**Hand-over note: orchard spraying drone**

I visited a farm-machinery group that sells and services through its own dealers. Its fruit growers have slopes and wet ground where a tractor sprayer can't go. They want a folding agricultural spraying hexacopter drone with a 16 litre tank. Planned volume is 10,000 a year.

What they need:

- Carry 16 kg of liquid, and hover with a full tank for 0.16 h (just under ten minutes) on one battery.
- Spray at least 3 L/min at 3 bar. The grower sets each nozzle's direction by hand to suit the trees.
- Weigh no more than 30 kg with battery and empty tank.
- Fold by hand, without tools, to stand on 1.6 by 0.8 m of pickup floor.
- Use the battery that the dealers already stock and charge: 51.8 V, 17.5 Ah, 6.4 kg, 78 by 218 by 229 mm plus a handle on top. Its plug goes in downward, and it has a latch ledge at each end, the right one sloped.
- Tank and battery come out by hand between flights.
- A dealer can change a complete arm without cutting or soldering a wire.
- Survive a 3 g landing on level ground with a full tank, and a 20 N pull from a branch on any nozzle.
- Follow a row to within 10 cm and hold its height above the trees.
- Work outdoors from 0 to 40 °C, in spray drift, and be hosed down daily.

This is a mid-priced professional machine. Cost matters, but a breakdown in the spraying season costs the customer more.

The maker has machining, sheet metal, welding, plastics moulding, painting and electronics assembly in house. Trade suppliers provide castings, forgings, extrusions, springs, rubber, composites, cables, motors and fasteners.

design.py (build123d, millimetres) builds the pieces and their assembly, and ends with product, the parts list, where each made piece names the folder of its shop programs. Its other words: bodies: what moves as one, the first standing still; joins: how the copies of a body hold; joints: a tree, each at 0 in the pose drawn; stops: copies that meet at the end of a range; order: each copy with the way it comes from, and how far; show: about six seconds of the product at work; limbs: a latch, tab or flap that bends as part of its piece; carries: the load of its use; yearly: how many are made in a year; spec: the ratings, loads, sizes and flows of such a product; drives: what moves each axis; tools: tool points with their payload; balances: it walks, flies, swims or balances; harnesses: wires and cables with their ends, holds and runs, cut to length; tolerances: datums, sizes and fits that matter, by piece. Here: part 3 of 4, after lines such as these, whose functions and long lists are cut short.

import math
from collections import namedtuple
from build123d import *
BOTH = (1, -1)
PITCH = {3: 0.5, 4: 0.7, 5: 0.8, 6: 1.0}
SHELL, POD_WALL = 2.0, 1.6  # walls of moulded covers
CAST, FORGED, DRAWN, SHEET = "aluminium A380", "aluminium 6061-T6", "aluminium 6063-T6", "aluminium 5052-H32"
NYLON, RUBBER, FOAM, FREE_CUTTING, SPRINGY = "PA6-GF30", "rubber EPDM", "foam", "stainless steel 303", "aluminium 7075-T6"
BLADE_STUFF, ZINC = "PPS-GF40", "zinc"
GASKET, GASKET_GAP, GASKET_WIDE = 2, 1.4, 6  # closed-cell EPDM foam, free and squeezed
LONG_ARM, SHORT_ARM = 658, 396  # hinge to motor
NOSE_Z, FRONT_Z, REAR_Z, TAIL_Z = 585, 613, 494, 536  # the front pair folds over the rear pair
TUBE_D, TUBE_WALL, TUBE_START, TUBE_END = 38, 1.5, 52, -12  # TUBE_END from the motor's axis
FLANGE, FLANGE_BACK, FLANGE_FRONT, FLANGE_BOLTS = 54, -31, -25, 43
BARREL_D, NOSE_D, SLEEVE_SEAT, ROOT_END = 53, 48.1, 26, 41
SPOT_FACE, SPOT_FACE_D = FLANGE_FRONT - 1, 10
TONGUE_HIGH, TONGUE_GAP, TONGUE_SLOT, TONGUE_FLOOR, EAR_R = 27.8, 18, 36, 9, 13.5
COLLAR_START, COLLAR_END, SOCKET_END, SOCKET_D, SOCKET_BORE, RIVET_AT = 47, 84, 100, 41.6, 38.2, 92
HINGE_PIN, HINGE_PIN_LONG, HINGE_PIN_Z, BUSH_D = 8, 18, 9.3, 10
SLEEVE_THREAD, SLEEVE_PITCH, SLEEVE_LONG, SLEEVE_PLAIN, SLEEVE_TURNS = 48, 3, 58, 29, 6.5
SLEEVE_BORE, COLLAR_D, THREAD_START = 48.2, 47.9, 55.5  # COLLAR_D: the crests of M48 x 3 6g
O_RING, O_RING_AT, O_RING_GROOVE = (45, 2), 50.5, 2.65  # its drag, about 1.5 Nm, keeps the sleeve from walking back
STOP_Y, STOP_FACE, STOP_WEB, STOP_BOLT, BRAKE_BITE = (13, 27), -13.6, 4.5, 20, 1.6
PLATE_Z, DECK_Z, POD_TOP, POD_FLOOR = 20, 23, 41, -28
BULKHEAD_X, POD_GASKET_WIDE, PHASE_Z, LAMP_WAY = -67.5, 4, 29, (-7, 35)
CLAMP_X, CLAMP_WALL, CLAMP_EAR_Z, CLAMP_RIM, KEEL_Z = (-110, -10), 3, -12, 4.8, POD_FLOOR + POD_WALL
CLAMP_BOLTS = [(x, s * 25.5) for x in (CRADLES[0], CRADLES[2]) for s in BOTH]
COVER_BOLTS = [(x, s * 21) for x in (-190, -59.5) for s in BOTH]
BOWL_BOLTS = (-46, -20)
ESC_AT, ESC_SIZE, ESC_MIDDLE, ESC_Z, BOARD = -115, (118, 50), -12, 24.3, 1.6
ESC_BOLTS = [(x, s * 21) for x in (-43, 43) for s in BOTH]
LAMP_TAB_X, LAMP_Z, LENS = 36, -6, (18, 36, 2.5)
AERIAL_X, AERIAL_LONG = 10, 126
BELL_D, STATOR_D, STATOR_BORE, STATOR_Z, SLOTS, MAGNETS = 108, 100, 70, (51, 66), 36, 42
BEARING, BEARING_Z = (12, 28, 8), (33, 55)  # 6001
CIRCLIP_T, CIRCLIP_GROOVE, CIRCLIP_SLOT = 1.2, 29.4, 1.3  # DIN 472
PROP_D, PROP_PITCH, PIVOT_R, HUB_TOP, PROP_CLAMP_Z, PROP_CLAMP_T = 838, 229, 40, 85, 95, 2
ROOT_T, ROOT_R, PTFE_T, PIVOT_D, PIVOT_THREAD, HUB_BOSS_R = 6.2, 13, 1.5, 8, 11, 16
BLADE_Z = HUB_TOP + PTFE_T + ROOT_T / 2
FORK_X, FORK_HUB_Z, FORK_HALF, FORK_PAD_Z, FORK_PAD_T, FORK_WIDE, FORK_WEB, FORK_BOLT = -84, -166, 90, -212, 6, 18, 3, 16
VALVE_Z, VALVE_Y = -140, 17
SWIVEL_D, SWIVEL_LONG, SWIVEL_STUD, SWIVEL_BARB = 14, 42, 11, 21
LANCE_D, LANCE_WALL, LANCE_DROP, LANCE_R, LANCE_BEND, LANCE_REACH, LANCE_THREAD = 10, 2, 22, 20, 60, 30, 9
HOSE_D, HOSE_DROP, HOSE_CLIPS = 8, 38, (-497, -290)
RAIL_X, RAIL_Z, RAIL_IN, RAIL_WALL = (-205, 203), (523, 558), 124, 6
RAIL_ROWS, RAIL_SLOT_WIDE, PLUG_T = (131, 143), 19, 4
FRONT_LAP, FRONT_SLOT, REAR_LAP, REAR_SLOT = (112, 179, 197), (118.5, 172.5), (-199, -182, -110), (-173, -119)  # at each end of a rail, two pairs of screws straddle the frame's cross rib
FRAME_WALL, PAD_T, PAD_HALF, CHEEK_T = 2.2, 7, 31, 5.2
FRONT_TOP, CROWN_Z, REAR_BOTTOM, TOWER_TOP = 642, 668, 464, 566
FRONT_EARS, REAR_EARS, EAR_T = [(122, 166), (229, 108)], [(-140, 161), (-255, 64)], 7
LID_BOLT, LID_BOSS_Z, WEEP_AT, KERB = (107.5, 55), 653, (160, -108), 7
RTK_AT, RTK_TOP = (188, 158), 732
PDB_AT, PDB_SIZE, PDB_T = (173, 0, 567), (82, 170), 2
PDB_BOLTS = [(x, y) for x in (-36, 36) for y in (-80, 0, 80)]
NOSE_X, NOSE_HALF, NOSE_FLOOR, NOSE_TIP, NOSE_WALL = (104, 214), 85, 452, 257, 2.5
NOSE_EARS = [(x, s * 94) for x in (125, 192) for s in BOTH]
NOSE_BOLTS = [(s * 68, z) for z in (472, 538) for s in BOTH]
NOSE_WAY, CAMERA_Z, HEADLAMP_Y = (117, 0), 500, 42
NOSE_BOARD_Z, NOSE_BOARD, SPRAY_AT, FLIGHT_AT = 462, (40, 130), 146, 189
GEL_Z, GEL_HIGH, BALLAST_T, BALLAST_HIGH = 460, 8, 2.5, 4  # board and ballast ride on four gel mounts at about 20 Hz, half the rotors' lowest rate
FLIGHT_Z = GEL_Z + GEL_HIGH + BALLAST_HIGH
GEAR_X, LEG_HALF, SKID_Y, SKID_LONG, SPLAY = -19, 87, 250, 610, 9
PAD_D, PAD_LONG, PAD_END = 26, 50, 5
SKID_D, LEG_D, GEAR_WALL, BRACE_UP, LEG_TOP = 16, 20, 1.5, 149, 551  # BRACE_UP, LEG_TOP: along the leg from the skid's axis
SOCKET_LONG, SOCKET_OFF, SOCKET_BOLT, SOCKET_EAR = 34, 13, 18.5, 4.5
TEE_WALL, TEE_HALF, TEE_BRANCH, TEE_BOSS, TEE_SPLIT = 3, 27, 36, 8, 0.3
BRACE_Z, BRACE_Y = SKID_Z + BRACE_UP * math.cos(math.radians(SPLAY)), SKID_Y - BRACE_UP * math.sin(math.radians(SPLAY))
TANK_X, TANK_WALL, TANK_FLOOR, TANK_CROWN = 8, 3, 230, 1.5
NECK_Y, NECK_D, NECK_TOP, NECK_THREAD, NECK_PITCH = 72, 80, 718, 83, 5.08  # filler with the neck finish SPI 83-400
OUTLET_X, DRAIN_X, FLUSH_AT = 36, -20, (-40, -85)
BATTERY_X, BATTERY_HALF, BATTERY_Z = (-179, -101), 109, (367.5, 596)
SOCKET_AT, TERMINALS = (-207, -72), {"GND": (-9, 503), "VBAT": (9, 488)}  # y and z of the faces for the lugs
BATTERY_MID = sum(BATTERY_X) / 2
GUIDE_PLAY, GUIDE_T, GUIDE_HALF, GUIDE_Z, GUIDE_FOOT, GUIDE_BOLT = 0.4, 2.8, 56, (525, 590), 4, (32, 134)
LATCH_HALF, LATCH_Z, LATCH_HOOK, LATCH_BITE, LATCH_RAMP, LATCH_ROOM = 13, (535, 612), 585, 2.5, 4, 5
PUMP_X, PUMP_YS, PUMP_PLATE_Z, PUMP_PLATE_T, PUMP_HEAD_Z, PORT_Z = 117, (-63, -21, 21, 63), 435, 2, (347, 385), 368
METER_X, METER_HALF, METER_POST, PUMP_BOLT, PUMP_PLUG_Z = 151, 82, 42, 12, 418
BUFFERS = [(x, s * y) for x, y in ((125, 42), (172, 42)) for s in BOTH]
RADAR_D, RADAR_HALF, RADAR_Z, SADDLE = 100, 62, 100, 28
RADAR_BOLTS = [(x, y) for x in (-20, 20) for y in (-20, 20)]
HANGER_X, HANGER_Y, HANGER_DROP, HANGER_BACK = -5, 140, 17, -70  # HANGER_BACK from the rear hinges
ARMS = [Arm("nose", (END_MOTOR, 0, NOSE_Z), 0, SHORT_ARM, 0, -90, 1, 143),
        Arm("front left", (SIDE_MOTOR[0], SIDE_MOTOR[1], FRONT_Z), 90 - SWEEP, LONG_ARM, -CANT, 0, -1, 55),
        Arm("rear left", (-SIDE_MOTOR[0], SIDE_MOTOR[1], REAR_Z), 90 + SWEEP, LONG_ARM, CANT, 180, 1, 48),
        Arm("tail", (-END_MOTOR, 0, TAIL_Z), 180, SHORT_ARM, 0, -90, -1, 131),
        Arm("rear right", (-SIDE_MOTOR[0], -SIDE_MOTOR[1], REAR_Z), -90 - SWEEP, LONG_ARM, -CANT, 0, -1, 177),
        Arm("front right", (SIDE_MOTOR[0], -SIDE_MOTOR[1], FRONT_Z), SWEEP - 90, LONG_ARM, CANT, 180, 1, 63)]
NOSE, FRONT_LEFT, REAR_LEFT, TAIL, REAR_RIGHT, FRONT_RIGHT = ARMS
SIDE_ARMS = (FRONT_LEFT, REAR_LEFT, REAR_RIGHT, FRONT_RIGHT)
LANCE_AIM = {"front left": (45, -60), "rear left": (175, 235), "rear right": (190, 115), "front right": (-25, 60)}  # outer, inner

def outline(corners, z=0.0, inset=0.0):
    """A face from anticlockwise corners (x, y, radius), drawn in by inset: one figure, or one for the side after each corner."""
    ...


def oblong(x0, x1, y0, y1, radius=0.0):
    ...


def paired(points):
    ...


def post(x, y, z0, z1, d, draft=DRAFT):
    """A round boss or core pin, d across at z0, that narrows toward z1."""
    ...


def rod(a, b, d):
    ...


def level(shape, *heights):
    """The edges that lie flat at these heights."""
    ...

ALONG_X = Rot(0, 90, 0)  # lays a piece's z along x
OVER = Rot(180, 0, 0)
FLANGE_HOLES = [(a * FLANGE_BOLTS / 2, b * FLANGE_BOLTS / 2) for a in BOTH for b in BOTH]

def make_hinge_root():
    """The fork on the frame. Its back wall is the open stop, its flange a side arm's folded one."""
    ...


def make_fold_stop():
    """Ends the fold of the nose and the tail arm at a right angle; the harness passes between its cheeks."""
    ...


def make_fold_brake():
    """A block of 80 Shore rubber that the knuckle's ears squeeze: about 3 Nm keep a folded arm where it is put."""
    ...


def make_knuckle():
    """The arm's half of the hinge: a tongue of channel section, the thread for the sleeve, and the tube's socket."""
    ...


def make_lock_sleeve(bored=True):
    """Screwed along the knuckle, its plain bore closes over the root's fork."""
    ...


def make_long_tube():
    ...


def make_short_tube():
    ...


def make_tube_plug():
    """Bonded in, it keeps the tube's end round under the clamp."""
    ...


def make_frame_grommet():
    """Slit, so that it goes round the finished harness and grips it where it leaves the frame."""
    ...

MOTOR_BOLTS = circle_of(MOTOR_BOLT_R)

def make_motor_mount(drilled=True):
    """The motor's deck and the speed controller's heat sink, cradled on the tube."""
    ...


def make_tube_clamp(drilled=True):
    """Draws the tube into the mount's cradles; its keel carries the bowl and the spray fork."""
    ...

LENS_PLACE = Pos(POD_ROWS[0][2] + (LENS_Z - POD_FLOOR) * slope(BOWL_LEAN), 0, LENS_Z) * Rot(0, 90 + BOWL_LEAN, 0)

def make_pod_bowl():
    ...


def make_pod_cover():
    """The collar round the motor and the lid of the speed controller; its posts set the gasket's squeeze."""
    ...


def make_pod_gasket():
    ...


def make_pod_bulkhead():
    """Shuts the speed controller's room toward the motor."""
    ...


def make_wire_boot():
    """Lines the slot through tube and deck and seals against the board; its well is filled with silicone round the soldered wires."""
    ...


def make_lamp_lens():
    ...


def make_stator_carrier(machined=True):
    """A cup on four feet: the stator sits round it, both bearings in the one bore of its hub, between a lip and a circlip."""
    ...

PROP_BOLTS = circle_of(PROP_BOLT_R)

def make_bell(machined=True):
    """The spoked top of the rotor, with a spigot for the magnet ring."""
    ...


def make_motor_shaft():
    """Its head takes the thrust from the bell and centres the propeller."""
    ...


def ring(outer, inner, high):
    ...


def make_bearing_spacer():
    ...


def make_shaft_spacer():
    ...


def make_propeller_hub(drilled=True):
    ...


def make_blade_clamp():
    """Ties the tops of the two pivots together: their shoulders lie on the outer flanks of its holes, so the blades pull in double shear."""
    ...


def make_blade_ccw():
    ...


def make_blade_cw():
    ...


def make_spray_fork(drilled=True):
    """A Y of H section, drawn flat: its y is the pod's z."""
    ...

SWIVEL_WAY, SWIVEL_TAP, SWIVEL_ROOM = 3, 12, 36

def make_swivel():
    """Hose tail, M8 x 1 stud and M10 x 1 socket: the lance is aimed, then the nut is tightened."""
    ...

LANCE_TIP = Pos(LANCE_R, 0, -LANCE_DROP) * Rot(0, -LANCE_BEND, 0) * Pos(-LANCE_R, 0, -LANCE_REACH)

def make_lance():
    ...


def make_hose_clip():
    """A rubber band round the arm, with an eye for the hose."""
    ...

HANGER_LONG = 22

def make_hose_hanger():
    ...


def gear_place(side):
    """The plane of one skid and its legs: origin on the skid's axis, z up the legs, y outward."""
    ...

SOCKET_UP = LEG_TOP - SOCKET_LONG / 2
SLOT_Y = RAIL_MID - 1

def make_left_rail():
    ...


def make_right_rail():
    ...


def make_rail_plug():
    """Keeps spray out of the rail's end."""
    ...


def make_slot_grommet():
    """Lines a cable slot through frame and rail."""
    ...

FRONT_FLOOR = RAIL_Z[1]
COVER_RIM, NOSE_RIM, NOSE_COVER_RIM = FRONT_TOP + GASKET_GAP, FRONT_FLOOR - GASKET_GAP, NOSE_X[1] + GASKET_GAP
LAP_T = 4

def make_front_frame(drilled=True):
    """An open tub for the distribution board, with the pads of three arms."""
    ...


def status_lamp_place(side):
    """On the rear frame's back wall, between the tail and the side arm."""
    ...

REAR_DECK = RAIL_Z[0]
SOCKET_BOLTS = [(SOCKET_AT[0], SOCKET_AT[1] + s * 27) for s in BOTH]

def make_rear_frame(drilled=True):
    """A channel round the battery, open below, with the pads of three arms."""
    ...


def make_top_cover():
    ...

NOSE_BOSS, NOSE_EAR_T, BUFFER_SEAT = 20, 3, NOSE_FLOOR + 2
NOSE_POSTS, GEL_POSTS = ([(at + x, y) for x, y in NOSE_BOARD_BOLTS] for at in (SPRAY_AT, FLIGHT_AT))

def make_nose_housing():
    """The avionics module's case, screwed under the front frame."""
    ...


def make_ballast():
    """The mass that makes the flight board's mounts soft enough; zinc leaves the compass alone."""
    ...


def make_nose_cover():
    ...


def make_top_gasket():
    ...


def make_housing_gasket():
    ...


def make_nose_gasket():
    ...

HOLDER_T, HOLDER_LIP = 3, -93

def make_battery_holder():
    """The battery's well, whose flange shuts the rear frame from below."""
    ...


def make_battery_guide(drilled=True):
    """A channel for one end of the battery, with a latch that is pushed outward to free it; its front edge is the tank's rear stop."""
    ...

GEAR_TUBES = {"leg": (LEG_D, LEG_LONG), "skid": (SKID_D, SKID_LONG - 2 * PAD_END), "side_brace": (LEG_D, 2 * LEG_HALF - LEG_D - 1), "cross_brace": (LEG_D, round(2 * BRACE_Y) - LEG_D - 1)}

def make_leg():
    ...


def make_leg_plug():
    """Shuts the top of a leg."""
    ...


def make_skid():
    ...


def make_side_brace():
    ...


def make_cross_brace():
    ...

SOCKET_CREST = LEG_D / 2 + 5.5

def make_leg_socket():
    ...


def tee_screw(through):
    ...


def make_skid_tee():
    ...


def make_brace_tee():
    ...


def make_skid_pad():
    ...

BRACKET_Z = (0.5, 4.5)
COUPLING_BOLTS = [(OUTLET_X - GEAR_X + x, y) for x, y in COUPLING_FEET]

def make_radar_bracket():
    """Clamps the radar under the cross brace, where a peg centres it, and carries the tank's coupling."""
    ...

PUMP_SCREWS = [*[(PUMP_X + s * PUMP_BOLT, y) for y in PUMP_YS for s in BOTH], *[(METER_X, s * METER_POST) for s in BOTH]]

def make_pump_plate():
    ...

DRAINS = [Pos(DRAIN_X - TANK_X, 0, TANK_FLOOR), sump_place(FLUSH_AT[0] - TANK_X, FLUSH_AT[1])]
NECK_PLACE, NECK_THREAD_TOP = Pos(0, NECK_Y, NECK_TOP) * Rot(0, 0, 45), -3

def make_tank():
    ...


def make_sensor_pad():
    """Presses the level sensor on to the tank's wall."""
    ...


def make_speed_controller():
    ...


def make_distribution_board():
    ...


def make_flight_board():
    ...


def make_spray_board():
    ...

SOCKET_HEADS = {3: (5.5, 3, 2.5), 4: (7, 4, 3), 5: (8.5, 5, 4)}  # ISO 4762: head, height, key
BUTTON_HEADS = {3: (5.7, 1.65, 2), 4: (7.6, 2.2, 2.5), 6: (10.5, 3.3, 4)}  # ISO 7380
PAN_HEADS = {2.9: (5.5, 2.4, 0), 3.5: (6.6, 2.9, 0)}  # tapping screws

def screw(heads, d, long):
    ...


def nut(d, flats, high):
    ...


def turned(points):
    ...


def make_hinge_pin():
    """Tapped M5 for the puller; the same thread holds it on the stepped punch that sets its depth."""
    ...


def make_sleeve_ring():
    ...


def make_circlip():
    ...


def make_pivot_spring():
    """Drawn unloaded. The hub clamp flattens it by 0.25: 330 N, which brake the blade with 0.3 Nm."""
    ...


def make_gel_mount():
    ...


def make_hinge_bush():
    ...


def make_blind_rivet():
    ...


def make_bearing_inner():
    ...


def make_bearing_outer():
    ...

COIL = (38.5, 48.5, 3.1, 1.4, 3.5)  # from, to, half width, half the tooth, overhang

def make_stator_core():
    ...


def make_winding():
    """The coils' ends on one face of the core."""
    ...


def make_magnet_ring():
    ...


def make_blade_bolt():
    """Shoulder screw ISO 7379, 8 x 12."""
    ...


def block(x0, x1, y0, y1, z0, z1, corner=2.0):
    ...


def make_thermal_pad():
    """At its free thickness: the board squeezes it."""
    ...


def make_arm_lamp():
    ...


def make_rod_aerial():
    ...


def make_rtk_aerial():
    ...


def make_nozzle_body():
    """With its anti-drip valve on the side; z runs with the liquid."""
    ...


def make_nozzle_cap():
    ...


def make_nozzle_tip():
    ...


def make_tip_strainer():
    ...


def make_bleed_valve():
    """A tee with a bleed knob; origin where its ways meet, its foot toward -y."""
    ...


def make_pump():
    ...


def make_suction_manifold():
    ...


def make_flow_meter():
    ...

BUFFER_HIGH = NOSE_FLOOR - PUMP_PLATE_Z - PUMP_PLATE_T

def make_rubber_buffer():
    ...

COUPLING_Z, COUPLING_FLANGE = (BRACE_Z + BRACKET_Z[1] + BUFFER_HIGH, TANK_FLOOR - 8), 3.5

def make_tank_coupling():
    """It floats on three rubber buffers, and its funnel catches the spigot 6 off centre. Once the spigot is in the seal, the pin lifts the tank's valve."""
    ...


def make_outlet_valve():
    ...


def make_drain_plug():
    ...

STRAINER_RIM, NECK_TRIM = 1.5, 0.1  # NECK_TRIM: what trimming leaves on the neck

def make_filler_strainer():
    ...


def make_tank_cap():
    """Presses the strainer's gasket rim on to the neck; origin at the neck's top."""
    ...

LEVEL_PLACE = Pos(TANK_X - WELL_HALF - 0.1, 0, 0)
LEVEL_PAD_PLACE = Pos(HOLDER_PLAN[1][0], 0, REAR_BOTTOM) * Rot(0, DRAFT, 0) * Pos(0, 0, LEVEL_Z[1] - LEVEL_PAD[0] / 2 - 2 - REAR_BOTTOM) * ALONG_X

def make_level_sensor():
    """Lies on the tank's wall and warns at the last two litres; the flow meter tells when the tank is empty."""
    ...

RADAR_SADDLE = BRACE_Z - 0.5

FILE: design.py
def make_radar():
    with BuildPart() as radar:
        drum = Pos(0, 0, RADAR_Z) * Rot(90, 0, 0)
        add(drum * turned([(0, -RADAR_HALF), (RADAR_D / 2, -RADAR_HALF, 16), (RADAR_D / 2, RADAR_HALF, 16), (0, RADAR_HALF)]))
        add(block(-SADDLE, SADDLE, -SADDLE, SADDLE, RADAR_Z, RADAR_SADDLE, 6))
        add(drum * turned([(0, 3 - RADAR_HALF), (RADAR_D / 2 - 3, 3 - RADAR_HALF, 13), (RADAR_D / 2 - 3, RADAR_HALF - 3, 13), (0, RADAR_HALF - 3)]), mode=Mode.SUBTRACT)
        add([rod((0, s * 43, RADAR_Z), (0, s * (RADAR_HALF - 2), RADAR_Z), 34) for s in BOTH])  # motor and bearing
        add([rod((0, -55.2, RADAR_Z), (0, 55.2, RADAR_Z), 8.1), rod((0, -30, BRACE_Z), (0, 30, BRACE_Z), LEG_D)] + [post(x, y, RADAR_SADDLE, RADAR_SADDLE - 9, 4, 0) for x, y in RADAR_BOLTS], mode=Mode.SUBTRACT)
        add(post(0, 0, RADAR_Z - RADAR_D / 2 - 1, RADAR_Z, 3, 0), mode=Mode.SUBTRACT)  # breather
    return radar.part


def make_radar_scanner():
    with BuildPart() as scanner:
        add([rod((0, -55, 0), (0, 55, 0), 8), block(-38, 38, -41, 41, -5, 5, 4)])
    return scanner.part


SOCKET_TOP, PLUG_TOP = REAR_DECK + 22, 576


def make_battery():
    """One hand opens the left latch and the other lifts: the right ledge is a ramp, which pushes its latch aside."""
    (x, y), notch = SOCKET_AT, BATTERY_HALF - LATCH_BITE - 1
    ledges = [(notch, LATCH_HOOK - 0.8, BATTERY_HALF, LATCH_HOOK - 0.8), (-BATTERY_HALF, LATCH_HOOK - LATCH_RAMP, -notch, LATCH_HOOK + 0.5)]
    with BuildPart() as battery:
        add(block(*BATTERY_X, -BATTERY_HALF, BATTERY_HALF, *BATTERY_Z, 7))
        chamfer(level(battery.part, *BATTERY_Z), 2)
        add(block(x - 15, BATTERY_X[0] + 5, y - 24, y + 24, SOCKET_TOP + 1, PLUG_TOP, 5))
        add([block(x - 6, x + 6, y + s * 9 - 1, y + s * 9 + 1, SOCKET_TOP - 14, SOCKET_TOP + 1, 0) for s in BOTH])  # blades
        add([post(x + s * 3, y, SOCKET_TOP + 1, SOCKET_TOP - 7, 1.5, 0) for s in BOTH])  # data pins
        for y0, z0, y1, z1 in ledges:
            extrude(Plane.YZ * outline([(y0, z0, 0), (y1, z1, 0), (y1, BATTERY_Z[1], 0), (y0, BATTERY_Z[1], 0)], BATTERY_MID), LATCH_HALF, both=True, mode=Mode.SUBTRACT)
        extrude(Plane.YZ * outline(oblong(-60, 60, BATTERY_Z[1] - 12, BATTERY_Z[1] + 22, 10), BATTERY_MID), 9, both=True)  # handle
        extrude(Plane.YZ * outline(oblong(-48, 48, BATTERY_Z[1] - 12, BATTERY_Z[1] + 13, 6), BATTERY_MID), 28, both=True, mode=Mode.SUBTRACT)
        add(post(BATTERY_MID, 84, BATTERY_Z[1], BATTERY_Z[1] + 1.5, 16, 0))  # power button
    return battery.part


def make_battery_socket():
    with BuildPart() as socket:
        add([block(-12, 12, -20, 20, REAR_DECK, SOCKET_TOP, 3), block(-8, 8, -33, 33, REAR_DECK, REAR_DECK + 4, 4), block(-8, 8, -16, 16, REAR_DECK - 10, REAR_DECK, 3)])
        add([post(0, y, REAR_DECK, z, 13, 0) for y, z in TERMINALS.values()])
        add([post(0, y, z, z + 12, 6, 0) for y, z in TERMINALS.values()] + [post(s * 3, 0, SOCKET_TOP, SOCKET_TOP - 9, 1.6, 0) for s in BOTH], mode=Mode.SUBTRACT)
        add([block(-6.3, 6.3, s * 9 - 1.05, s * 9 + 1.05, SOCKET_TOP - 16, SOCKET_TOP, 0) for s in BOTH] + [post(0, y - SOCKET_AT[1], REAR_DECK, SOCKET_TOP, 4.5, 0) for _, y in SOCKET_BOLTS], mode=Mode.SUBTRACT)
    return socket.part


def make_camera():
    with BuildPart() as camera:
        add([block(-14, 14, -14, 14, -18, 0, 3), post(0, 0, 0, SHELL + 2.5, 16, 0)])
    return camera.part


def make_headlamp():
    return turned([(0, -16), (11, -16), (11, 0), (8, 0), (8, SHELL + 2, 1.5), (0, SHELL + 2)])


RADIO = (34, 46, 12)
RADIO_AT = (160, 106, FRONT_FLOOR + FRAME_WALL)


def make_radio_module():
    return block(-RADIO[1] / 2, RADIO[1] / 2, -RADIO[0] / 2, RADIO[0] / 2, 0, RADIO[2], 3)


STATUS_LAMP = (78, 20, 6)


def make_status_lamp():
    long, high, thick = STATUS_LAMP
    return block(-high / 2, high / 2, -long / 2, long / 2, 0, thick, 5)


# ---------------------------------------------------------------- places

def grommet_place(arm):
    return arm.hinge * Pos(FLANGE_BACK - PAD_T - (1.6 if arm is TAIL else 0.6), 0, 0) * ALONG_X


def hose_side(arm):
    """The side of a long arm, in its own y, that lies outside when it is folded."""
    return 1 if arm.roll else -1


def swivel_places(arm):
    """The outer and the inner swivel of a fork."""
    return [arm.pod * Pos(FORK_X + s * FORK_HALF, 0, FORK_PAD_Z) * Rot(0, 0, aim - arm.azimuth) for s, aim in zip(BOTH, LANCE_AIM[arm.name])]


def valve_place(arm):
    return arm.pod * Pos(FORK_X, 0, VALVE_Z) * Rot(0, 0, 90 - 90 * hose_side(arm)) * Pos(0, VALVE_Y, 0)


def clip_places(arm):
    """The first clip hangs straight down; the second holds the hose beside the tube."""
    return [arm.pod * Pos(x, 0, 0) * Rot(hose_side(arm) * roll, 0, 0) * ALONG_X for x, roll in zip(HOSE_CLIPS, (0, 90))]


def tee_halves(place):
    return [place, place * Rot(0, 180, 0)]


SWIVELS = [place for arm in SIDE_ARMS for place in swivel_places(arm)]
LANCES = [place * Pos(0, 0, LANCE_THREAD - 1 - SWIVEL_LONG) for place in SWIVELS]
NOZZLES = [place * LANCE_TIP * OVER for place in LANCES]
LEGS = [gear_place(side) * Pos(end * LEG_HALF, 0, 0) for side in BOTH for end in BOTH]
SKID_TEES = [half for leg in LEGS for half in tee_halves(leg * Rot(90, 0, 0))]
BRACE_TEES = [*[half for leg, end in zip(LEGS, BOTH * 2) for half in tee_halves(leg * Pos(0, 0, BRACE_UP) * Rot(0, 0, 90 * end) * Rot(0, 90 * end, 0))],
              *[half for side in BOTH for half in tee_halves(Pos(GEAR_X, side * BRACE_Y, BRACE_Z) * Rot(0, 0, 90 + 90 * side))]]

BLADE_PIVOTS = {arm: [arm.rotor * Rot(0, 0, turn) * Pos(PIVOT_R, 0, 0) for turn in (0, 180)] for arm in ARMS}
PIVOTS = [place for arm in ARMS for place in BLADE_PIVOTS[arm]]
LAMP_PLACE = Pos(LAMP_TAB_X, 0, PLATE_Z) * Rot(0, 2, 0) * Pos(0, 0, LAMP_Z - PLATE_Z) * ALONG_X
NOSE_FACE = Plane.YZ.location
HANGERS = [*[Pos(HANGER_X - HANGER_LONG / 2, side * HANGER_Y, RAIL_Z[0]) * ALONG_X for side in BOTH],
           *[arm.pad * Pos(HANGER_BACK, 0, REAR_BOTTOM - HOLDER_T - REAR_Z) * ALONG_X for arm in (REAR_LEFT, REAR_RIGHT)]]
RAIL_PLUGS = [Pos(x - end * PLUG_T / 2, 0, 0) * Rot(0, 0, 90 - 90 * side) for side in BOTH for x, end in zip(reversed(RAIL_X), BOTH)]
GUIDES = [Pos(BATTERY_MID, 0, 0) * Rot(0, 0, turn) for turn in (0, 180)]
LIT_RED, ENDS = (FRONT_LEFT, FRONT_RIGHT), (NOSE, TAIL)
LUG_T = 3

if __name__ == "__main__":
    status_lamp, rtk_aerial, headlamp, rod_aerial = make_status_lamp(), make_rtk_aerial(), make_headlamp(), make_rod_aerial()
    hinge_root, knuckle, lock_sleeve, frame_grommet = make_hinge_root(), make_knuckle(), make_lock_sleeve(), make_frame_grommet()
    slot_grommet, battery_guide = make_slot_grommet(), make_battery_guide()
    hinge_pin, hinge_bush, blind_rivet = make_hinge_pin(), make_hinge_bush(), make_blind_rivet()
    fold_stop, fold_brake, sleeve_ring, circlip, pivot_spring = make_fold_stop(), make_fold_brake(), make_sleeve_ring(), make_circlip(), make_pivot_spring()
    short_tube, long_tube, tube_plug, rail_plug = make_short_tube(), make_long_tube(), make_tube_plug(), make_rail_plug()
    pod_gasket, pod_bulkhead, wire_boot, gel_mount = make_pod_gasket(), make_pod_bulkhead(), make_wire_boot(), make_gel_mount()
    motor_mount, tube_clamp, thermal_pad, speed_controller = make_motor_mount(), make_tube_clamp(), make_thermal_pad(), make_speed_controller()
    pod_cover, pod_bowl, arm_lamp, lamp_lens = make_pod_cover(), make_pod_bowl(), make_arm_lamp(), make_lamp_lens()
    stator_carrier, stator_core, winding, magnet_ring = make_stator_carrier(), make_stator_core(), make_winding(), make_magnet_ring()
    bearing_outer, bearing_inner, bearing_spacer, shaft_spacer = make_bearing_outer(), make_bearing_inner(), make_bearing_spacer(), make_shaft_spacer()
    bell, motor_shaft, propeller_hub, blade_clamp = make_bell(), make_motor_shaft(), make_propeller_hub(), make_blade_clamp()
    blade_ccw, blade_cw, blade_bolt = make_blade_ccw(), make_blade_cw(), make_blade_bolt()
    spray_fork, bleed_valve, swivel, lance = make_spray_fork(), make_bleed_valve(), make_swivel(), make_lance()
    nozzle_body, tip_strainer, nozzle_tip, nozzle_cap = make_nozzle_body(), make_tip_strainer(), make_nozzle_tip(), make_nozzle_cap()
    hose_clip, hose_hanger, pump, rubber_buffer = make_hose_clip(), make_hose_hanger(), make_pump(), make_rubber_buffer()
    leg_socket, leg, leg_plug, skid, skid_pad = make_leg_socket(), make_leg(), make_leg_plug(), make_skid(), make_skid_pad()
    side_brace, skid_tee, brace_tee, drain_plug = make_side_brace(), make_skid_tee(), make_brace_tee(), make_drain_plug()
    cap_m4x10, cap_m4x20, cap_m4x25, cap_m5x12 = (screw(SOCKET_HEADS, *size) for size in ((4, 10), (4, 20), (4, 25), (5, 12)))
    button_m4x6, button_m4x8, button_m4x10, button_m4x12, button_m4x20 = (screw(BUTTON_HEADS, 4, long) for long in (6, 8, 10, 12, 20))
    button_m3x8, button_m3x25, button_m6x12 = (screw(BUTTON_HEADS, *size) for size in ((3, 8), (3, 25), (6, 12)))
    tapping_8, tapping_16, tapping_32 = (screw(PAN_HEADS, *size) for size in ((2.9, 8), (3.5, 16), (3.5, 32)))
    nut_m8, nut_m10, thrust_washer, ptfe_washer = nut(8, 13, 4), nut(10, 16, 5), ring(18, 6.4, 1.6), ring(16, 8.4, PTFE_T)
    insert_m3, nylon_washer = turned([(1.5, -4), (2, -4), (2, 0), (1.5, 0)]), ring(9, 4.3, 0.8)
    assembly = Compound(children=[
        Location() * make_front_frame(),  # Front frame-1
        Location() * make_rear_frame(),  # Rear frame-1
        Location() * make_left_rail(),  # Left rail-1
        Location() * make_right_rail(),  # Right rail-1
        *[Pos(x, s * y, FRONT_FLOOR + LAP_T) * cap_m4x10 for s in BOTH for x in FRONT_LAP for y in RAIL_ROWS],  # Rail screw
        *[Pos(x, s * y, REAR_DECK - LAP_T) * OVER * cap_m4x10 for s in BOTH for x in REAR_LAP for y in RAIL_ROWS],  # Rail screw
        *[place * rail_plug for place in RAIL_PLUGS],  # Rail plug
        *[Pos(sum(FRONT_SLOT) / 2, s * SLOT_Y, FRONT_FLOOR + LAP_T) * slot_grommet for s in BOTH],  # Slot grommet
        *[Pos(sum(REAR_SLOT) / 2, s * SLOT_Y, REAR_DECK - LAP_T) * OVER * slot_grommet for s in BOTH],  # Slot grommet
        *[place * battery_guide for place in GUIDES],  # Battery guide
        *[place * Pos(s * GUIDE_BOLT[0], GUIDE_BOLT[1], RAIL_Z[1] + GUIDE_FOOT) * button_m4x10 for place in GUIDES for s in BOTH],  # Guide screw
        Pos(0, 0, FRONT_TOP) * make_top_gasket(),  # Top gasket-1
        Location() * make_top_cover(),  # Top cover-1
        *[Pos(x, y, COVER_RIM + NOSE_WALL) * button_m4x10 for x, y in paired(FRONT_EARS)],  # Cover screw
        *[Pos(x, y, LID_BOSS_Z) * nylon_washer for x, y in paired([LID_BOLT])],  # Sealing washer
        *[Pos(x, y, LID_BOSS_Z + 0.8) * button_m4x20 for x, y in paired([LID_BOLT])],  # Lid screw
        Location() * make_battery_holder(),  # Battery holder-1
        *[Pos(x, y, REAR_BOTTOM - HOLDER_T) * OVER * button_m4x10 for x, y in paired(REAR_EARS)],  # Holder screw
        Location() * make_battery(),  # Battery-1
        Pos(*SOCKET_AT) * make_battery_socket(),  # Battery socket-1
        *[Pos(x, y, REAR_DECK + 4) * button_m4x10 for x, y in SOCKET_BOLTS],  # Socket screw
        *[Pos(*SOCKET_AT) * Pos(0, y, z - LUG_T) * OVER * button_m6x12 for y, z in TERMINALS.values()],  # Lug screw
        *[status_lamp_place(side) * status_lamp for side in BOTH],  # Status lamp
        Pos(PDB_AT) * make_distribution_board(),  # Distribution board-1
        *[Pos(PDB_AT) * Pos(x, y, PDB_T) * button_m3x8 for x, y in PDB_BOLTS],  # Board screw
        Pos(RADIO_AT) * make_radio_module(),  # Radio module-1
        *[Pos(x, y, CROWN_Z) * rtk_aerial for x, y in paired([RTK_AT])],  # RTK aerial
        *[Pos(x, y, CROWN_Z - NOSE_WALL) * OVER * nut_m10 for x, y in paired([RTK_AT])],  # Aerial nut

        Pos(0, 0, FRONT_FLOOR - GASKET) * make_housing_gasket(),  # Housing gasket-1
        NOSE_FACE * Pos(0, 0, NOSE_X[1]) * make_nose_gasket(),  # Nose gasket-1
        Location() * make_nose_housing(),  # Nose housing-1
        *[Pos(x, y, NOSE_RIM - NOSE_EAR_T) * OVER * button_m4x10 for x, y in NOSE_EARS],  # Housing screw
        NOSE_FACE * make_nose_cover(),  # Nose cover-1
        *[NOSE_FACE * Pos(y, z, NOSE_TIP) * tapping_32 for y, z in NOSE_BOLTS],  # Nose screw
        NOSE_FACE * Pos(0, CAMERA_Z, NOSE_TIP - SHELL) * make_camera(),  # Camera-1
        *[NOSE_FACE * Pos(s * HEADLAMP_Y, CAMERA_Z, NOSE_TIP - SHELL) * headlamp for s in BOTH],  # Headlamp
        *[Pos(x, y, GEL_Z) * insert_m3 for x, y in GEL_POSTS],  # Mount insert
        *[Pos(x, y, GEL_Z) * gel_mount for x, y in GEL_POSTS],  # Gel mount
        Pos(FLIGHT_AT, 0, GEL_Z + GEL_HIGH) * make_ballast(),  # Ballast-1
        Pos(FLIGHT_AT, 0, FLIGHT_Z) * make_flight_board(),  # Flight board-1
        *[Pos(x, y, FLIGHT_Z + BOARD) * button_m3x8 for x, y in GEL_POSTS],  # Ballast screw
        Pos(SPRAY_AT, 0, NOSE_BOARD_Z) * make_spray_board(),  # Spray board-1
        *[Pos(x, y, NOSE_BOARD_Z + BOARD) * tapping_8 for x, y in NOSE_POSTS],  # Post screw

        *[arm.joint * hinge_root for arm in ARMS],  # Hinge root
        *[arm.joint * Pos(SPOT_FACE, y, z) * ALONG_X * cap_m5x12 for arm in ARMS for y, z in FLANGE_HOLES],  # Root screw
        *[arm.joint * fold_brake for arm in ARMS],  # Fold brake
        *[arm.joint * Rot(-90, 0, 0) * fold_stop for arm in ENDS],  # Fold stop
        *[arm.joint * Pos(FLANGE_FRONT + STOP_WEB, STOP_BOLT, 0) * ALONG_X * button_m4x10 for arm in ENDS],  # Stop screw
        *[grommet_place(arm) * frame_grommet for arm in ARMS],  # Frame grommet
        *[arm.joint * Rot(turn, 0, 0) * Pos(0, 0, HINGE_PIN_Z) * hinge_pin for arm in ARMS for turn in (0, 180)],  # Hinge pin
        *[arm.joint * Rot(turn, 0, 0) * Pos(0, 0, TONGUE_HIGH / 2) * hinge_bush for arm in ARMS for turn in (0, 180)],  # Hinge bush
        *[arm.joint * knuckle for arm in ARMS],  # Knuckle
        *[arm.joint * Rot(turn, 0, 0) * Pos(RIVET_AT, 0, SOCKET_D / 2) * blind_rivet for arm in ARMS for turn in (0, 180)],  # Blind rivet
        *[arm.joint * Pos(O_RING_AT, 0, 0) * ALONG_X * sleeve_ring for arm in ARMS],  # Sleeve ring
        *[arm.joint * Pos(SLEEVE_SEAT, 0, 0) * ALONG_X * lock_sleeve for arm in ARMS],  # Lock sleeve
        *[arm.hinge * short_tube for arm in (NOSE, TAIL)],  # Short tube
        *[arm.hinge * long_tube for arm in SIDE_ARMS],  # Long tube
        *[arm.pod * Pos(TUBE_END, 0, 0) * ALONG_X * OVER * tube_plug for arm in ARMS],  # Tube plug
        *[arm.pod * motor_mount for arm in ARMS],  # Motor mount
        *[arm.pod * tube_clamp for arm in ARMS],  # Tube clamp
        *[arm.pod * Pos(x, y, CLAMP_EAR_Z) * OVER * cap_m4x20 for arm in ARMS for x, y in CLAMP_BOLTS],  # Clamp screw
        *[arm.pod * Pos(ESC_AT, 0, DECK_Z) * thermal_pad for arm in ARMS],  # Thermal pad
        *[arm.pod * Pos(ESC_AT, 0, ESC_Z) * speed_controller for arm in ARMS],  # Speed controller
        *[arm.pod * Pos(ESC_AT + x, y, ESC_Z + BOARD) * button_m3x8 for arm in ARMS for x, y in ESC_BOLTS],  # Controller screw
        *[arm.pod * wire_boot for arm in ARMS],  # Wire boot
        *[arm.pod * Pos(0, 0, DECK_Z) * pod_gasket for arm in ARMS],  # Pod gasket
        *[arm.pod * Plane.YZ.offset(BULKHEAD_X).location * pod_bulkhead for arm in ARMS],  # Pod bulkhead
        *[arm.pod * pod_cover for arm in ARMS],  # Pod cover
        *[arm.pod * Pos(x, y, POD_TOP) * button_m3x25 for arm in ARMS for x, y in COVER_BOLTS],  # Pod screw
        *[arm.pod * pod_bowl for arm in ARMS],  # Pod bowl
        *[arm.pod * Pos(x, 0, POD_FLOOR) * OVER * button_m4x8 for arm in ARMS for x in BOWL_BOLTS],  # Bowl screw
        *[arm.pod * LAMP_PLACE * arm_lamp for arm in ARMS],  # Arm lamp
        *[arm.pod * LENS_PLACE * lamp_lens for arm in LIT_RED],  # Red lens
        *[arm.pod * LENS_PLACE * lamp_lens for arm in ARMS if arm not in LIT_RED],  # Clear lens
        *[arm.pod * Pos(AERIAL_X, 0, POD_FLOOR) * rod_aerial for arm in LIT_RED],  # Rod aerial

        *[arm.pod * stator_carrier for arm in ARMS],  # Stator carrier
        *[arm.pod * Pos(x, y, PLATE_Z) * OVER * cap_m4x10 for arm in ARMS for x, y in MOTOR_BOLTS],  # Motor screw
        *[arm.pod * stator_core for arm in ARMS],  # Motor stator
        *[arm.pod * Pos(0, 0, z) * winding for arm in ARMS for z in (STATOR_Z[0] - COIL[4], STATOR_Z[1])],  # Winding
        *[arm.pod * Pos(0, 0, z) * bearing_outer for arm in ARMS for z in BEARING_Z],  # Bearing outer ring
        *[arm.pod * Pos(0, 0, z) * bearing_inner for arm in ARMS for z in BEARING_Z],  # Bearing inner ring
        *[arm.pod * Pos(0, 0, BEARING_Z[0] + BEARING[2]) * bearing_spacer for arm in ARMS],  # Bearing spacer
        *[arm.rotor * Pos(0, 0, BEARING_Z[0] + BEARING[2]) * shaft_spacer for arm in ARMS],  # Shaft spacer
        *[arm.pod * Pos(0, 0, BEARING_Z[0] - CIRCLIP_T) * circlip for arm in ARMS],  # Bearing circlip
        *[arm.rotor * bell for arm in ARMS],  # Bell
        *[arm.rotor * magnet_ring for arm in ARMS],  # Motor rotor
        *[arm.rotor * motor_shaft for arm in ARMS],  # Motor shaft
        *[arm.rotor * Pos(0, 0, BEARING_Z[0]) * OVER * thrust_washer for arm in ARMS],  # Thrust washer
        *[arm.rotor * Pos(0, 0, BEARING_Z[0] - 1.6) * OVER * button_m6x12 for arm in ARMS],  # Shaft screw
        *[arm.rotor * propeller_hub for arm in ARMS],  # Propeller hub
        *[arm.rotor * Pos(0, 0, PROP_CLAMP_Z) * blade_clamp for arm in ARMS],  # Hub clamp
        *[arm.rotor * Pos(x, y, PROP_CLAMP_Z + PROP_CLAMP_T) * cap_m4x25 for arm in ARMS for x, y in PROP_BOLTS],  # Hub screw
        *[place * Pos(0, 0, BLADE_Z) * blade_ccw for arm in ARMS if arm.hand > 0 for place in BLADE_PIVOTS[arm]],  # Propeller blade CCW
        *[place * Pos(0, 0, BLADE_Z) * blade_cw for arm in ARMS if arm.hand < 0 for place in BLADE_PIVOTS[arm]],  # Propeller blade CW
        *[place * Pos(0, 0, z) * ptfe_washer for place in PIVOTS for z in (HUB_TOP, BLADE_Z + ROOT_T / 2)],  # Pivot washer
        *[place * Pos(0, 0, BLADE_Z + ROOT_T / 2 + PTFE_T) * pivot_spring for place in PIVOTS],  # Pivot spring
        *[place * Pos(0, 0, HUB_TOP) * blade_bolt for place in PIVOTS],  # Pivot screw

        *[arm.pod * Pos(FORK_X, 0, 0) * Rot(90, 0, 0) * spray_fork for arm in SIDE_ARMS],  # Spray fork
        *[arm.pod * Pos(FORK_X + s * FORK_BOLT, 0, KEEL_Z - FORK_PAD_T) * OVER * button_m4x12 for arm in SIDE_ARMS for s in BOTH],  # Fork screw
        *[valve_place(arm) * bleed_valve for arm in SIDE_ARMS],  # Bleed valve
        *[valve_place(arm) * Pos(0, -VALVE_Y - FORK_WEB / 2, 0) * Rot(90, 0, 0) * button_m4x10 for arm in SIDE_ARMS],  # Valve screw
        *[place * swivel for place in SWIVELS],  # Swivel
        *[place * Pos(0, 0, FORK_PAD_T) * nut_m8 for place in SWIVELS],  # Swivel nut
        *[place * lance for place in LANCES],  # Lance
        *[place * nozzle_body for place in NOZZLES],  # Nozzle body
        *[place * tip_strainer for place in NOZZLES],  # Tip strainer
        *[place * nozzle_tip for place in NOZZLES],  # Nozzle tip
        *[place * nozzle_cap for place in NOZZLES],  # Nozzle cap
        *[place * hose_clip for arm in SIDE_ARMS for place in clip_places(arm)],  # Hose clip
        *[place * hose_hanger for place in HANGERS],  # Hose hanger

        *[place * Pos(0, 0, LEG_TOP - SOCKET_LONG) * leg_socket for place in LEGS],  # Leg socket
        *[place * Pos(s * SOCKET_BOLT, SOCKET_EAR - SOCKET_OFF, SOCKET_UP) * Rot(-90, 0, 0) * cap_m4x10 for place in LEGS for s in BOTH],  # Gear screw
        *[place * Pos(0, SOCKET_CREST, SOCKET_UP) * Rot(-90, 0, 0) * button_m4x10 for place in LEGS],  # Leg screw
        *[place * Pos(0, 0, SKID_D / 2) * leg for place in LEGS],  # Leg
        *[place * Pos(0, 0, LEG_TOP - PLUG_T) * leg_plug for place in LEGS],  # Leg plug
        *[gear_place(side) * Pos(PAD_END - SKID_LONG / 2, 0, 0) * ALONG_X * skid for side in BOTH],  # Skid
        *[gear_place(side) * Rot(0, 90 * end, 0) * Pos(0, 0, SKID_LONG / 2 - PAD_LONG) * skid_pad for side in BOTH for end in BOTH],  # Skid pad
        *[gear_place(side) * Pos(-GEAR_TUBES["side_brace"][1] / 2, 0, BRACE_UP) * ALONG_X * side_brace for side in BOTH],  # Side brace
        Pos(GEAR_X, GEAR_TUBES["cross_brace"][1] / 2, BRACE_Z) * Rot(90, 0, 0) * make_cross_brace(),  # Cross brace-1
        *[place * skid_tee for place in SKID_TEES],  # Skid tee
        *[place * brace_tee for place in BRACE_TEES],  # Brace tee
        *[place * Pos(*tee_screw(SKID_D), TEE_BOSS) * tapping_16 for place in SKID_TEES],  # Tee screw
        *[place * Pos(*tee_screw(LEG_D), TEE_BOSS) * tapping_16 for place in BRACE_TEES],  # Tee screw

        Pos(GEAR_X, 0, 0) * make_radar(),  # Radar-1
        Pos(GEAR_X, 0, RADAR_Z) * make_radar_scanner(),  # Radar array-1
        Pos(GEAR_X, 0, BRACE_Z) * make_radar_bracket(),  # Radar bracket-1
        *[Pos(GEAR_X + x, y, BRACE_Z + BRACKET_Z[1]) * button_m4x12 for x, y in RADAR_BOLTS],  # Radar screw
        Pos(OUTLET_X, 0, 0) * make_tank_coupling(),  # Tank coupling-1
        *[Pos(GEAR_X + x, y, BRACE_Z + BRACKET_Z[1]) * rubber_buffer for x, y in COUPLING_BOLTS],  # Coupling buffer
        *[Pos(GEAR_X + x, y, BRACE_Z + BRACKET_Z[0]) * OVER * button_m4x8 for x, y in COUPLING_BOLTS],  # Coupling screw
        *[Pos(GEAR_X + x, y, COUPLING_Z[0] + COUPLING_FLANGE) * button_m4x8 for x, y in COUPLING_BOLTS],  # Coupling screw
        Pos(TANK_X, 0, 0) * make_tank(),  # Tank-1
        Pos(TANK_X, NECK_Y, NECK_TOP + NECK_TRIM) * make_filler_strainer(),  # Filler strainer-1
        Pos(TANK_X, 0, 0) * NECK_PLACE * make_tank_cap(),  # Tank cap-1
        Pos(OUTLET_X, 0, TANK_FLOOR) * make_outlet_valve(),  # Outlet valve-1
        *[Pos(TANK_X, 0, 0) * place * drain_plug for place in DRAINS],  # Drain plug
        LEVEL_PAD_PLACE * make_sensor_pad(),  # Sensor pad-1
        LEVEL_PLACE * make_level_sensor(),  # Level sensor-1
        Pos(0, 0, PUMP_PLATE_Z) * make_pump_plate(),  # Pump plate-1
        *[Pos(PUMP_X, y, 0) * pump for y in PUMP_YS],  # Pump
        Pos(PUMP_X, 0, 0) * make_suction_manifold(),  # Suction manifold-1
        Pos(METER_X, 0, 0) * make_flow_meter(),  # Flow meter-1
        *[Pos(x, y, PUMP_PLATE_Z + PUMP_PLATE_T) * button_m3x8 for x, y in PUMP_SCREWS],  # Pump screw
        *[Pos(x, y, PUMP_PLATE_Z + PUMP_PLATE_T) * rubber_buffer for x, y in BUFFERS],  # Rubber buffer
        *[Pos(x, y, PUMP_PLATE_Z) * OVER * button_m4x6 for x, y in BUFFERS],  # Buffer screw
        *[Pos(x, y, BUFFER_SEAT) * button_m4x6 for x, y in BUFFERS],  # Buffer screw
    ])


# ---------------------------------------------------------------- pieces

def made(folder, material, finish, **more):
    return {"folder": folder, "material": material, "finish": finish, **more}


def bought(name, material, finish, grams, *threads, **more):
    return {"bought": name, "material": material, "finish": finish, "grams": grams, **({"threads": list(threads)} if threads else {}), **more}


def thread(d, start, end, male=False, pitch=None):
    return {"male": male, "d": d, "pitch": pitch or PITCH[d], "from": list(start), "to": list(end)}


def standard(size, *names):
    return {name: {"bought": size, "material": "stainless steel A2", "finish": "blackened steel"} for name in names}


BLACK, GRAPHITE, CHARCOAL, CARBON = "#1c1e24 plastic", "#23272f paint", "#262a32 plastic", "#24222a plastic"
MOTOR = "frameless outrunner motor 10015, 36N42P, 75 KV, 58.8 V, 2400 W peak"
NOZZLE = "spray nozzle M10x1 with anti-drip valve, 100 mesh strainer, bayonet cap and 110 degree flat-fan tip, 0.45 L/min"
RADAR = "scanning 24 GHz radar with brushless scan motor and encoder, 24 V 12 W, CAN, M8 socket, IP67"
TUBE = "carbon fibre tube 38 x 35, {} long, slotted and drilled"

PIECES = {
    "Front frame": made("front_frame", CAST, GRAPHITE), "Rear frame": made("rear_frame", CAST, GRAPHITE),
    "Left rail": made("left_rail", DRAWN, "#3a4250 paint"), "Right rail": made("right_rail", DRAWN, "#3a4250 paint"),
    "Top cover": made("top_cover", "ASA", CHARCOAL), "Battery holder": made("battery_holder", NYLON, "#343c42 plastic"),
    "Nose housing": made("nose_housing", NYLON, CHARCOAL), "Nose cover": made("nose_cover", "ASA", "#d2502c plastic"),
    "Battery guide": made("battery_guide", NYLON, BLACK), "Slot grommet": made("slot_grommet", RUBBER, "black rubber"),
    **{f"{name} gasket": made(f"{name.lower()}_gasket", FOAM, "black rubber") for name in ("Top", "Housing", "Nose", "Pod")},
    "Distribution board": made("distribution_board", "FR4", "green"), "Flight board": made("flight_board", "FR4", "green"),
    "Spray board": made("spray_board", "FR4", "green"), "Speed controller": made("speed_controller", "FR4", "green"),
    "Hinge root": made("hinge_root", FORGED, GRAPHITE),
    "Knuckle": made("knuckle", FORGED, GRAPHITE, threads=[thread(SLEEVE_THREAD, (THREAD_START, 0, 0), (COLLAR_END, 0, 0), True, SLEEVE_PITCH)]),
    "Lock sleeve": made("lock_sleeve", NYLON, BLACK, threads=[thread(SLEEVE_THREAD, (0, 0, SLEEVE_PLAIN), (0, 0, SLEEVE_LONG), False, SLEEVE_PITCH)]),
    "Frame grommet": made("frame_grommet", RUBBER, "black rubber"), "Tube plug": made("tube_plug", NYLON, BLACK), "Rail plug": made("rail_plug", RUBBER, "black rubber"),
    "Fold stop": made("fold_stop", NYLON, BLACK), "Fold brake": made("fold_brake", RUBBER, "black rubber"), "Ballast": made("ballast", ZINC, "zinc"),
    "Wire boot": made("wire_boot", RUBBER, "black rubber"), "Pod bulkhead": made("pod_bulkhead", RUBBER, "black rubber"), "Sensor pad": made("sensor_pad", FOAM, "black rubber"),
    "Motor mount": made("motor_mount", CAST, GRAPHITE), "Tube clamp": made("tube_clamp", CAST, GRAPHITE),
    "Pod cover": made("pod_cover", NYLON, CHARCOAL), "Pod bowl": made("pod_bowl", NYLON, BLACK),
    "Red lens": made("lamp_lens", "PC", "#ff2a1e plastic"), "Clear lens": made("lamp_lens", "PC", "clear"),
    "Stator carrier": made("stator_carrier", CAST, "aluminium"), "Bell": made("bell", CAST, "#343a42 paint"),
    "Motor shaft": made("motor_shaft", FREE_CUTTING, "stainless steel"),
    "Bearing spacer": made("bearing_spacer", FORGED, "aluminium"), "Shaft spacer": made("shaft_spacer", FORGED, "aluminium"),
    "Propeller hub": made("propeller_hub", CAST, GRAPHITE), "Hub clamp": made("blade_clamp", SHEET, GRAPHITE),
    "Propeller blade CCW": made("blade_ccw", BLADE_STUFF, CHARCOAL), "Propeller blade CW": made("blade_cw", BLADE_STUFF, CHARCOAL),
    "Spray fork": made("spray_fork", NYLON, BLACK),
    "Swivel": made("swivel", FREE_CUTTING, "stainless steel", threads=[thread(LANCE_D, (0, 0, -SWIVEL_LONG), (0, 0, SWIVEL_TAP - SWIVEL_LONG), False, 1)]),
    "Lance": made("lance", "stainless steel 304", "stainless steel", threads=[thread(LANCE_D, (0, 0, 0), (0, 0, -LANCE_THREAD), True, 1)]),
    "Hose clip": made("hose_clip", RUBBER, "black rubber"), "Hose hanger": made("hose_hanger", RUBBER, "black rubber"),
    "Leg socket": made("leg_socket", DRAWN, "#4a505a paint"), "Leg plug": made("leg_plug", RUBBER, "black rubber"),

    **{name: made(name.lower().replace(" ", "_"), FORGED, "#33363f paint") for name in ("Leg", "Side brace", "Cross brace")}, "Skid": made("skid", SPRINGY, "#33363f paint"),
    "Skid tee": made("skid_tee", NYLON, BLACK), "Brace tee": made("brace_tee", NYLON, BLACK), "Skid pad": made("skid_pad", RUBBER, "black rubber"),
    "Radar bracket": made("radar_bracket", NYLON, BLACK), "Pump plate": made("pump_plate", SHEET, GRAPHITE),
    "Tank": made("tank", "HDPE", "#c9c6a8 plastic"),

    "Short tube": bought(TUBE.format(SHORT_ARM + TUBE_END - TUBE_START), "carbon fibre", CARBON, 88),
    "Long tube": bought(TUBE.format(LONG_ARM + TUBE_END - TUBE_START), "carbon fibre", CARBON, 157),
    "Motor stator": bought(MOTOR, "electrical steel", "dark grey paint", 205), "Winding": bought(MOTOR, "copper", "copper", 30),
    "Motor rotor": bought(MOTOR, "steel and NdFeB", "#343a42 paint", 135),
    "Bearing outer ring": {"bought": "BEARING 6001"}, "Bearing inner ring": {"bought": "BEARING 6001"},  # sealed on both sides, 6001-2RS
    "Thrust washer": bought("large washer ISO 7093 M6 x 18", "stainless steel A2", "stainless steel", 2.8),
    "Bearing circlip": bought("bore circlip DIN 472 28 x 1.2, groove 29.4 x 1.3, stainless", "stainless steel 420", "stainless steel", 1.8, flexible=True),
    "Pivot washer": bought("thrust washer 8.4 x 16 x 1.5, bronze-backed PTFE", "bronze", "bronze", 1.7),
    "Pivot spring": bought("disc spring DIN 2093 B, 16 x 8.2 x 0.6, 410 N, stainless", "stainless steel 301", "stainless steel", 0.7, flexible=True),
    "Sleeve ring": {"bought": "ORING 45x2"}, "Mount insert": {"bought": "INSERT M3x4"}, "Sealing washer": {"bought": "NYLON M4"},
    "Gel mount": bought("silicone gel mount 9 x 8, M3 stud and tapped hole, 0.5 N/mm", "silicone", "grey rubber", 1.5, thread(3, (0, 0, 0), (0, 0, -4), True), thread(3, (0, 0, GEL_HIGH), (0, 0, GEL_HIGH - 3))),
    "Pivot screw": bought("shoulder screw 8 x 12, M6, ISO 7379, 12.9, thread lock", "alloy steel 12.9", "blackened steel", 11.9, thread(6, (0, 0, -2.6), (0, 0, -11), True)),
    "Hinge pin": bought("hardened pull dowel 8 m6 x 18, ISO 8735, stainless C1", "stainless steel 420", "stainless steel", 5.8),
    "Hinge bush": bought("flanged plain bush 8 x 10 x 5.5, flange 15, wrapped bronze with sliding layer", "bronze", "bronze", 2),  # drawn as pressed in, without its oversize
    "Blind rivet": bought("blind rivet 3.2 x 8, dome, stainless, grip 3 to 5", "stainless steel A2", "blackened steel", 0.7, set=True),
    "Thermal pad": bought("thermal pad 76 x 48 x 1.5, 6 W/mK", "silicone", "grey rubber", 14),
    "Arm lamp": bought("potted LED lamp 12 V 1 W", "PC", "white plastic", 3), "Status lamp": bought("potted LED status lamp 12 V 1 W", "PC", "#b8bcc0 plastic", 11),
    "Headlamp": bought("LED headlamp 12 V 2 W, IP67", "PC", "white plastic", 14), "Camera": bought("FPV camera 12 V 1 W, IP67", "PC", "black plastic", 28),
    "Rod aerial": bought("rod aerial 2.4 and 5.8 GHz", "TPU", "#5a606a plastic", 12),
    "RTK aerial": bought("helical RTK GNSS aerial, M10x1 stud", "ASA", "#5a5c66 plastic", 28, thread(10, (0, 0, 0), (0, 0, -10), True, 1)),
    "Radio module": bought("radio link and dual RTK receiver, 12 V 3 W, CAN, four outside aerials", "aluminium", "aluminium", 45),
    "Battery": bought("managed LiPo battery 14S 51.8 V 17.5 Ah, 906 Wh, with switch, fuse, protection, thermistor and isolated CAN", "PC", "#30343a plastic", 6400),
    "Battery socket": bought("blade socket for the battery, 60 V 300 A, two M6 terminals and two data contacts", "PBT-GF30 V0", "black plastic", 110, *[thread(6, (0, y, z), (0, y, z + 12)) for y, z in TERMINALS.values()]),
    "Radar": bought(RADAR, "ASA", "#1e262c plastic", 420, *[thread(4, (x, y, RADAR_SADDLE), (x, y, RADAR_SADDLE - 9)) for x, y in RADAR_BOLTS]),
    "Radar array": bought(RADAR, "aluminium", "aluminium", 180),
    "Pump": bought("diaphragm pump 52 V 20 W, 1.2 L/min at 3 bar, FKM valves, suppressed motor, M5 socket", "PP", "black plastic", 230, *[thread(3, (s * PUMP_BOLT, 0, PUMP_PLATE_Z), (s * PUMP_BOLT, 0, PUMP_PLATE_Z - 8)) for s in BOTH]),
    "Flow meter": bought("four-channel electromagnetic flow meter 12 V 1 W, CAN, M5 socket, push-in ports", "PP", "black plastic", 190, *[thread(3, (0, s * METER_POST, PUMP_PLATE_Z), (0, s * METER_POST, PUMP_PLATE_Z - 8)) for s in BOTH]),
    "Suction manifold": bought("push-in manifold, one to four, with 80 mesh line strainer", "acetal", "black plastic", 55),
    "Rubber buffer": bought("rubber buffer type C 15 x 15, M4", "rubber", "black rubber", 8, thread(4, (0, 0, 0), (0, 0, 5)), thread(4, (0, 0, BUFFER_HIGH), (0, 0, BUFFER_HIGH - 5))),
    "Tank coupling": bought("drop-in coupling 16 with funnel, valve opener, FKM seal and hose tail", "PP", "black plastic", 30), "Tank cap": bought("vented screw cap SPI 83-400, ribbed", "PP", BLACK, 20),
    "Outlet valve": bought("self-closing tank valve 16, spin-weld flange", "HDPE", "black plastic", 9), "Drain plug": bought("capped drain port, spin-weld flange", "HDPE", "black plastic", 12),
    "Filler strainer": bought("filler strainer basket 80, 50 mesh, with gasket rim", "PP", "white plastic", 18),
    "Level sensor": bought("non-contact liquid level sensor 12 V, IP67", "PC", "black plastic", 22),
    "Bleed valve": bought("push-in tee 8 to 6 and 6 with bleed valve", "acetal", "black plastic", 8, thread(4, (0, FORK_WEB / 2 - VALVE_Y, 0), (0, FORK_WEB / 2 - VALVE_Y + 8, 0))),
    "Nozzle body": bought(NOZZLE, "acetal", "#8a5a48 plastic", 22, thread(LANCE_D, (0, 0, 1 - LANCE_THREAD), (0, 0, 0), False, 1)),
    "Nozzle cap": bought(NOZZLE, "acetal", "#8a3a34 plastic", 6), "Nozzle tip": bought(NOZZLE, "stainless steel", "stainless steel", 3), "Tip strainer": bought(NOZZLE, "stainless steel", "stainless steel", 1),
    "Rail screw": {"bought": "ISO4762 M4x10 thread lock, 10.9, zinc flake", "material": "alloy steel 10.9", "finish": "zinc steel"},  # tightened to 3.5 Nm
    **standard("ISO4762 M4x10 thread lock", "Motor screw", "Gear screw"), **standard("ISO4762 M4x20 thread lock", "Clamp screw"),
    **standard("ISO4762 M4x25 thread lock", "Hub screw"), **standard("ISO4762 M5x12 thread lock", "Root screw"),
    **standard("ISO7380 M3x8 thread lock", "Board screw", "Controller screw", "Pump screw", "Ballast screw"), **standard("ISO7380 M3x25 thread lock", "Pod screw"),
    **standard("ISO7380 M4x6 thread lock", "Buffer screw"), **standard("ISO7380 M4x10 nylon patch", "Cover screw", "Valve screw"),
    **standard("ISO7380 M4x10 thread lock", "Holder screw", "Socket screw", "Housing screw", "Guide screw", "Leg screw", "Stop screw"),
    **standard("ISO7380 M4x8 thread lock", "Bowl screw", "Coupling screw"), **standard("ISO7380 M4x12 thread lock", "Fork screw"),
    **standard("ISO7380 M4x12 nylon patch", "Radar screw"), **standard("ISO7380 M4x20 nylon patch", "Lid screw"),
    **standard("ISO7380 M6x12 thread lock", "Shaft screw", "Lug screw"),
    **standard("TAPPING 2.9x8", "Post screw"), **standard("TAPPING 3.5x16", "Tee screw"), **standard("TAPPING 3.5x32", "Nose screw"),
    **standard("ISO4035 M8x1 thread lock", "Swivel nut"), **standard("ISO4035 M10x1", "Aerial nut"),
}
PIECES["Coupling buffer"] = PIECES["Rubber buffer"]


# ---------------------------------------------------------------- bodies, joints, joins and order

def copies(name, count, lot=0):
    """The names of one lot of so many copies."""
    return [f"{name}-{lot * count + k + 1}" for k in range(count)]


def put(names, direction=None, travel=30, **more):
    names = [names] if isinstance(names, str) else names
    return {"put": names, **({"from": list(direction), "travel": travel} if direction else {}), **more}


def group(name, *steps):
    return {"group": name, "steps": list(steps)}


TUBE_OF = dict(zip(ARMS, ("Short tube-1", "Long tube-1", "Long tube-2", "Short tube-2", "Long tube-3", "Long tube-4")))
FOLD = {SHORT_ARM: 90, LONG_ARM: 110}
BLADE_SWING, LATCH_SWING = [-98, 130], 5
UNLOCKED = 360 * SLEEVE_TURNS
END_BLADES_IN_LINE = {f"{arm.name} rotor": -arm.phase % 180 for arm in (NOSE, TAIL)}
FULL_SPEED = 3900 * 6  # degrees a second without load; the propeller lifts its 13.5 kg at about 3600 rpm and 4.7 Nm
bodies = {"frame": ["Front frame-1"], "tank": ["Tank-1", "Outlet valve-1", *copies("Drain plug", 2), "Filler strainer-1"], "cap": ["Tank cap-1"], "battery": ["Battery-1"], "radar array": ["Radar array-1"]}
joints, joins, stops, drives, arm_steps, closing_steps = [], [], [], [], [], []


def stowed(arm):
    """Sleeve unscrewed and blades turned across the arm: ready to fold."""
    return {f"{arm.name} lock": UNLOCKED, f"{arm.name} rotor": (arm.azimuth + 90 - arm.phase) % 180}
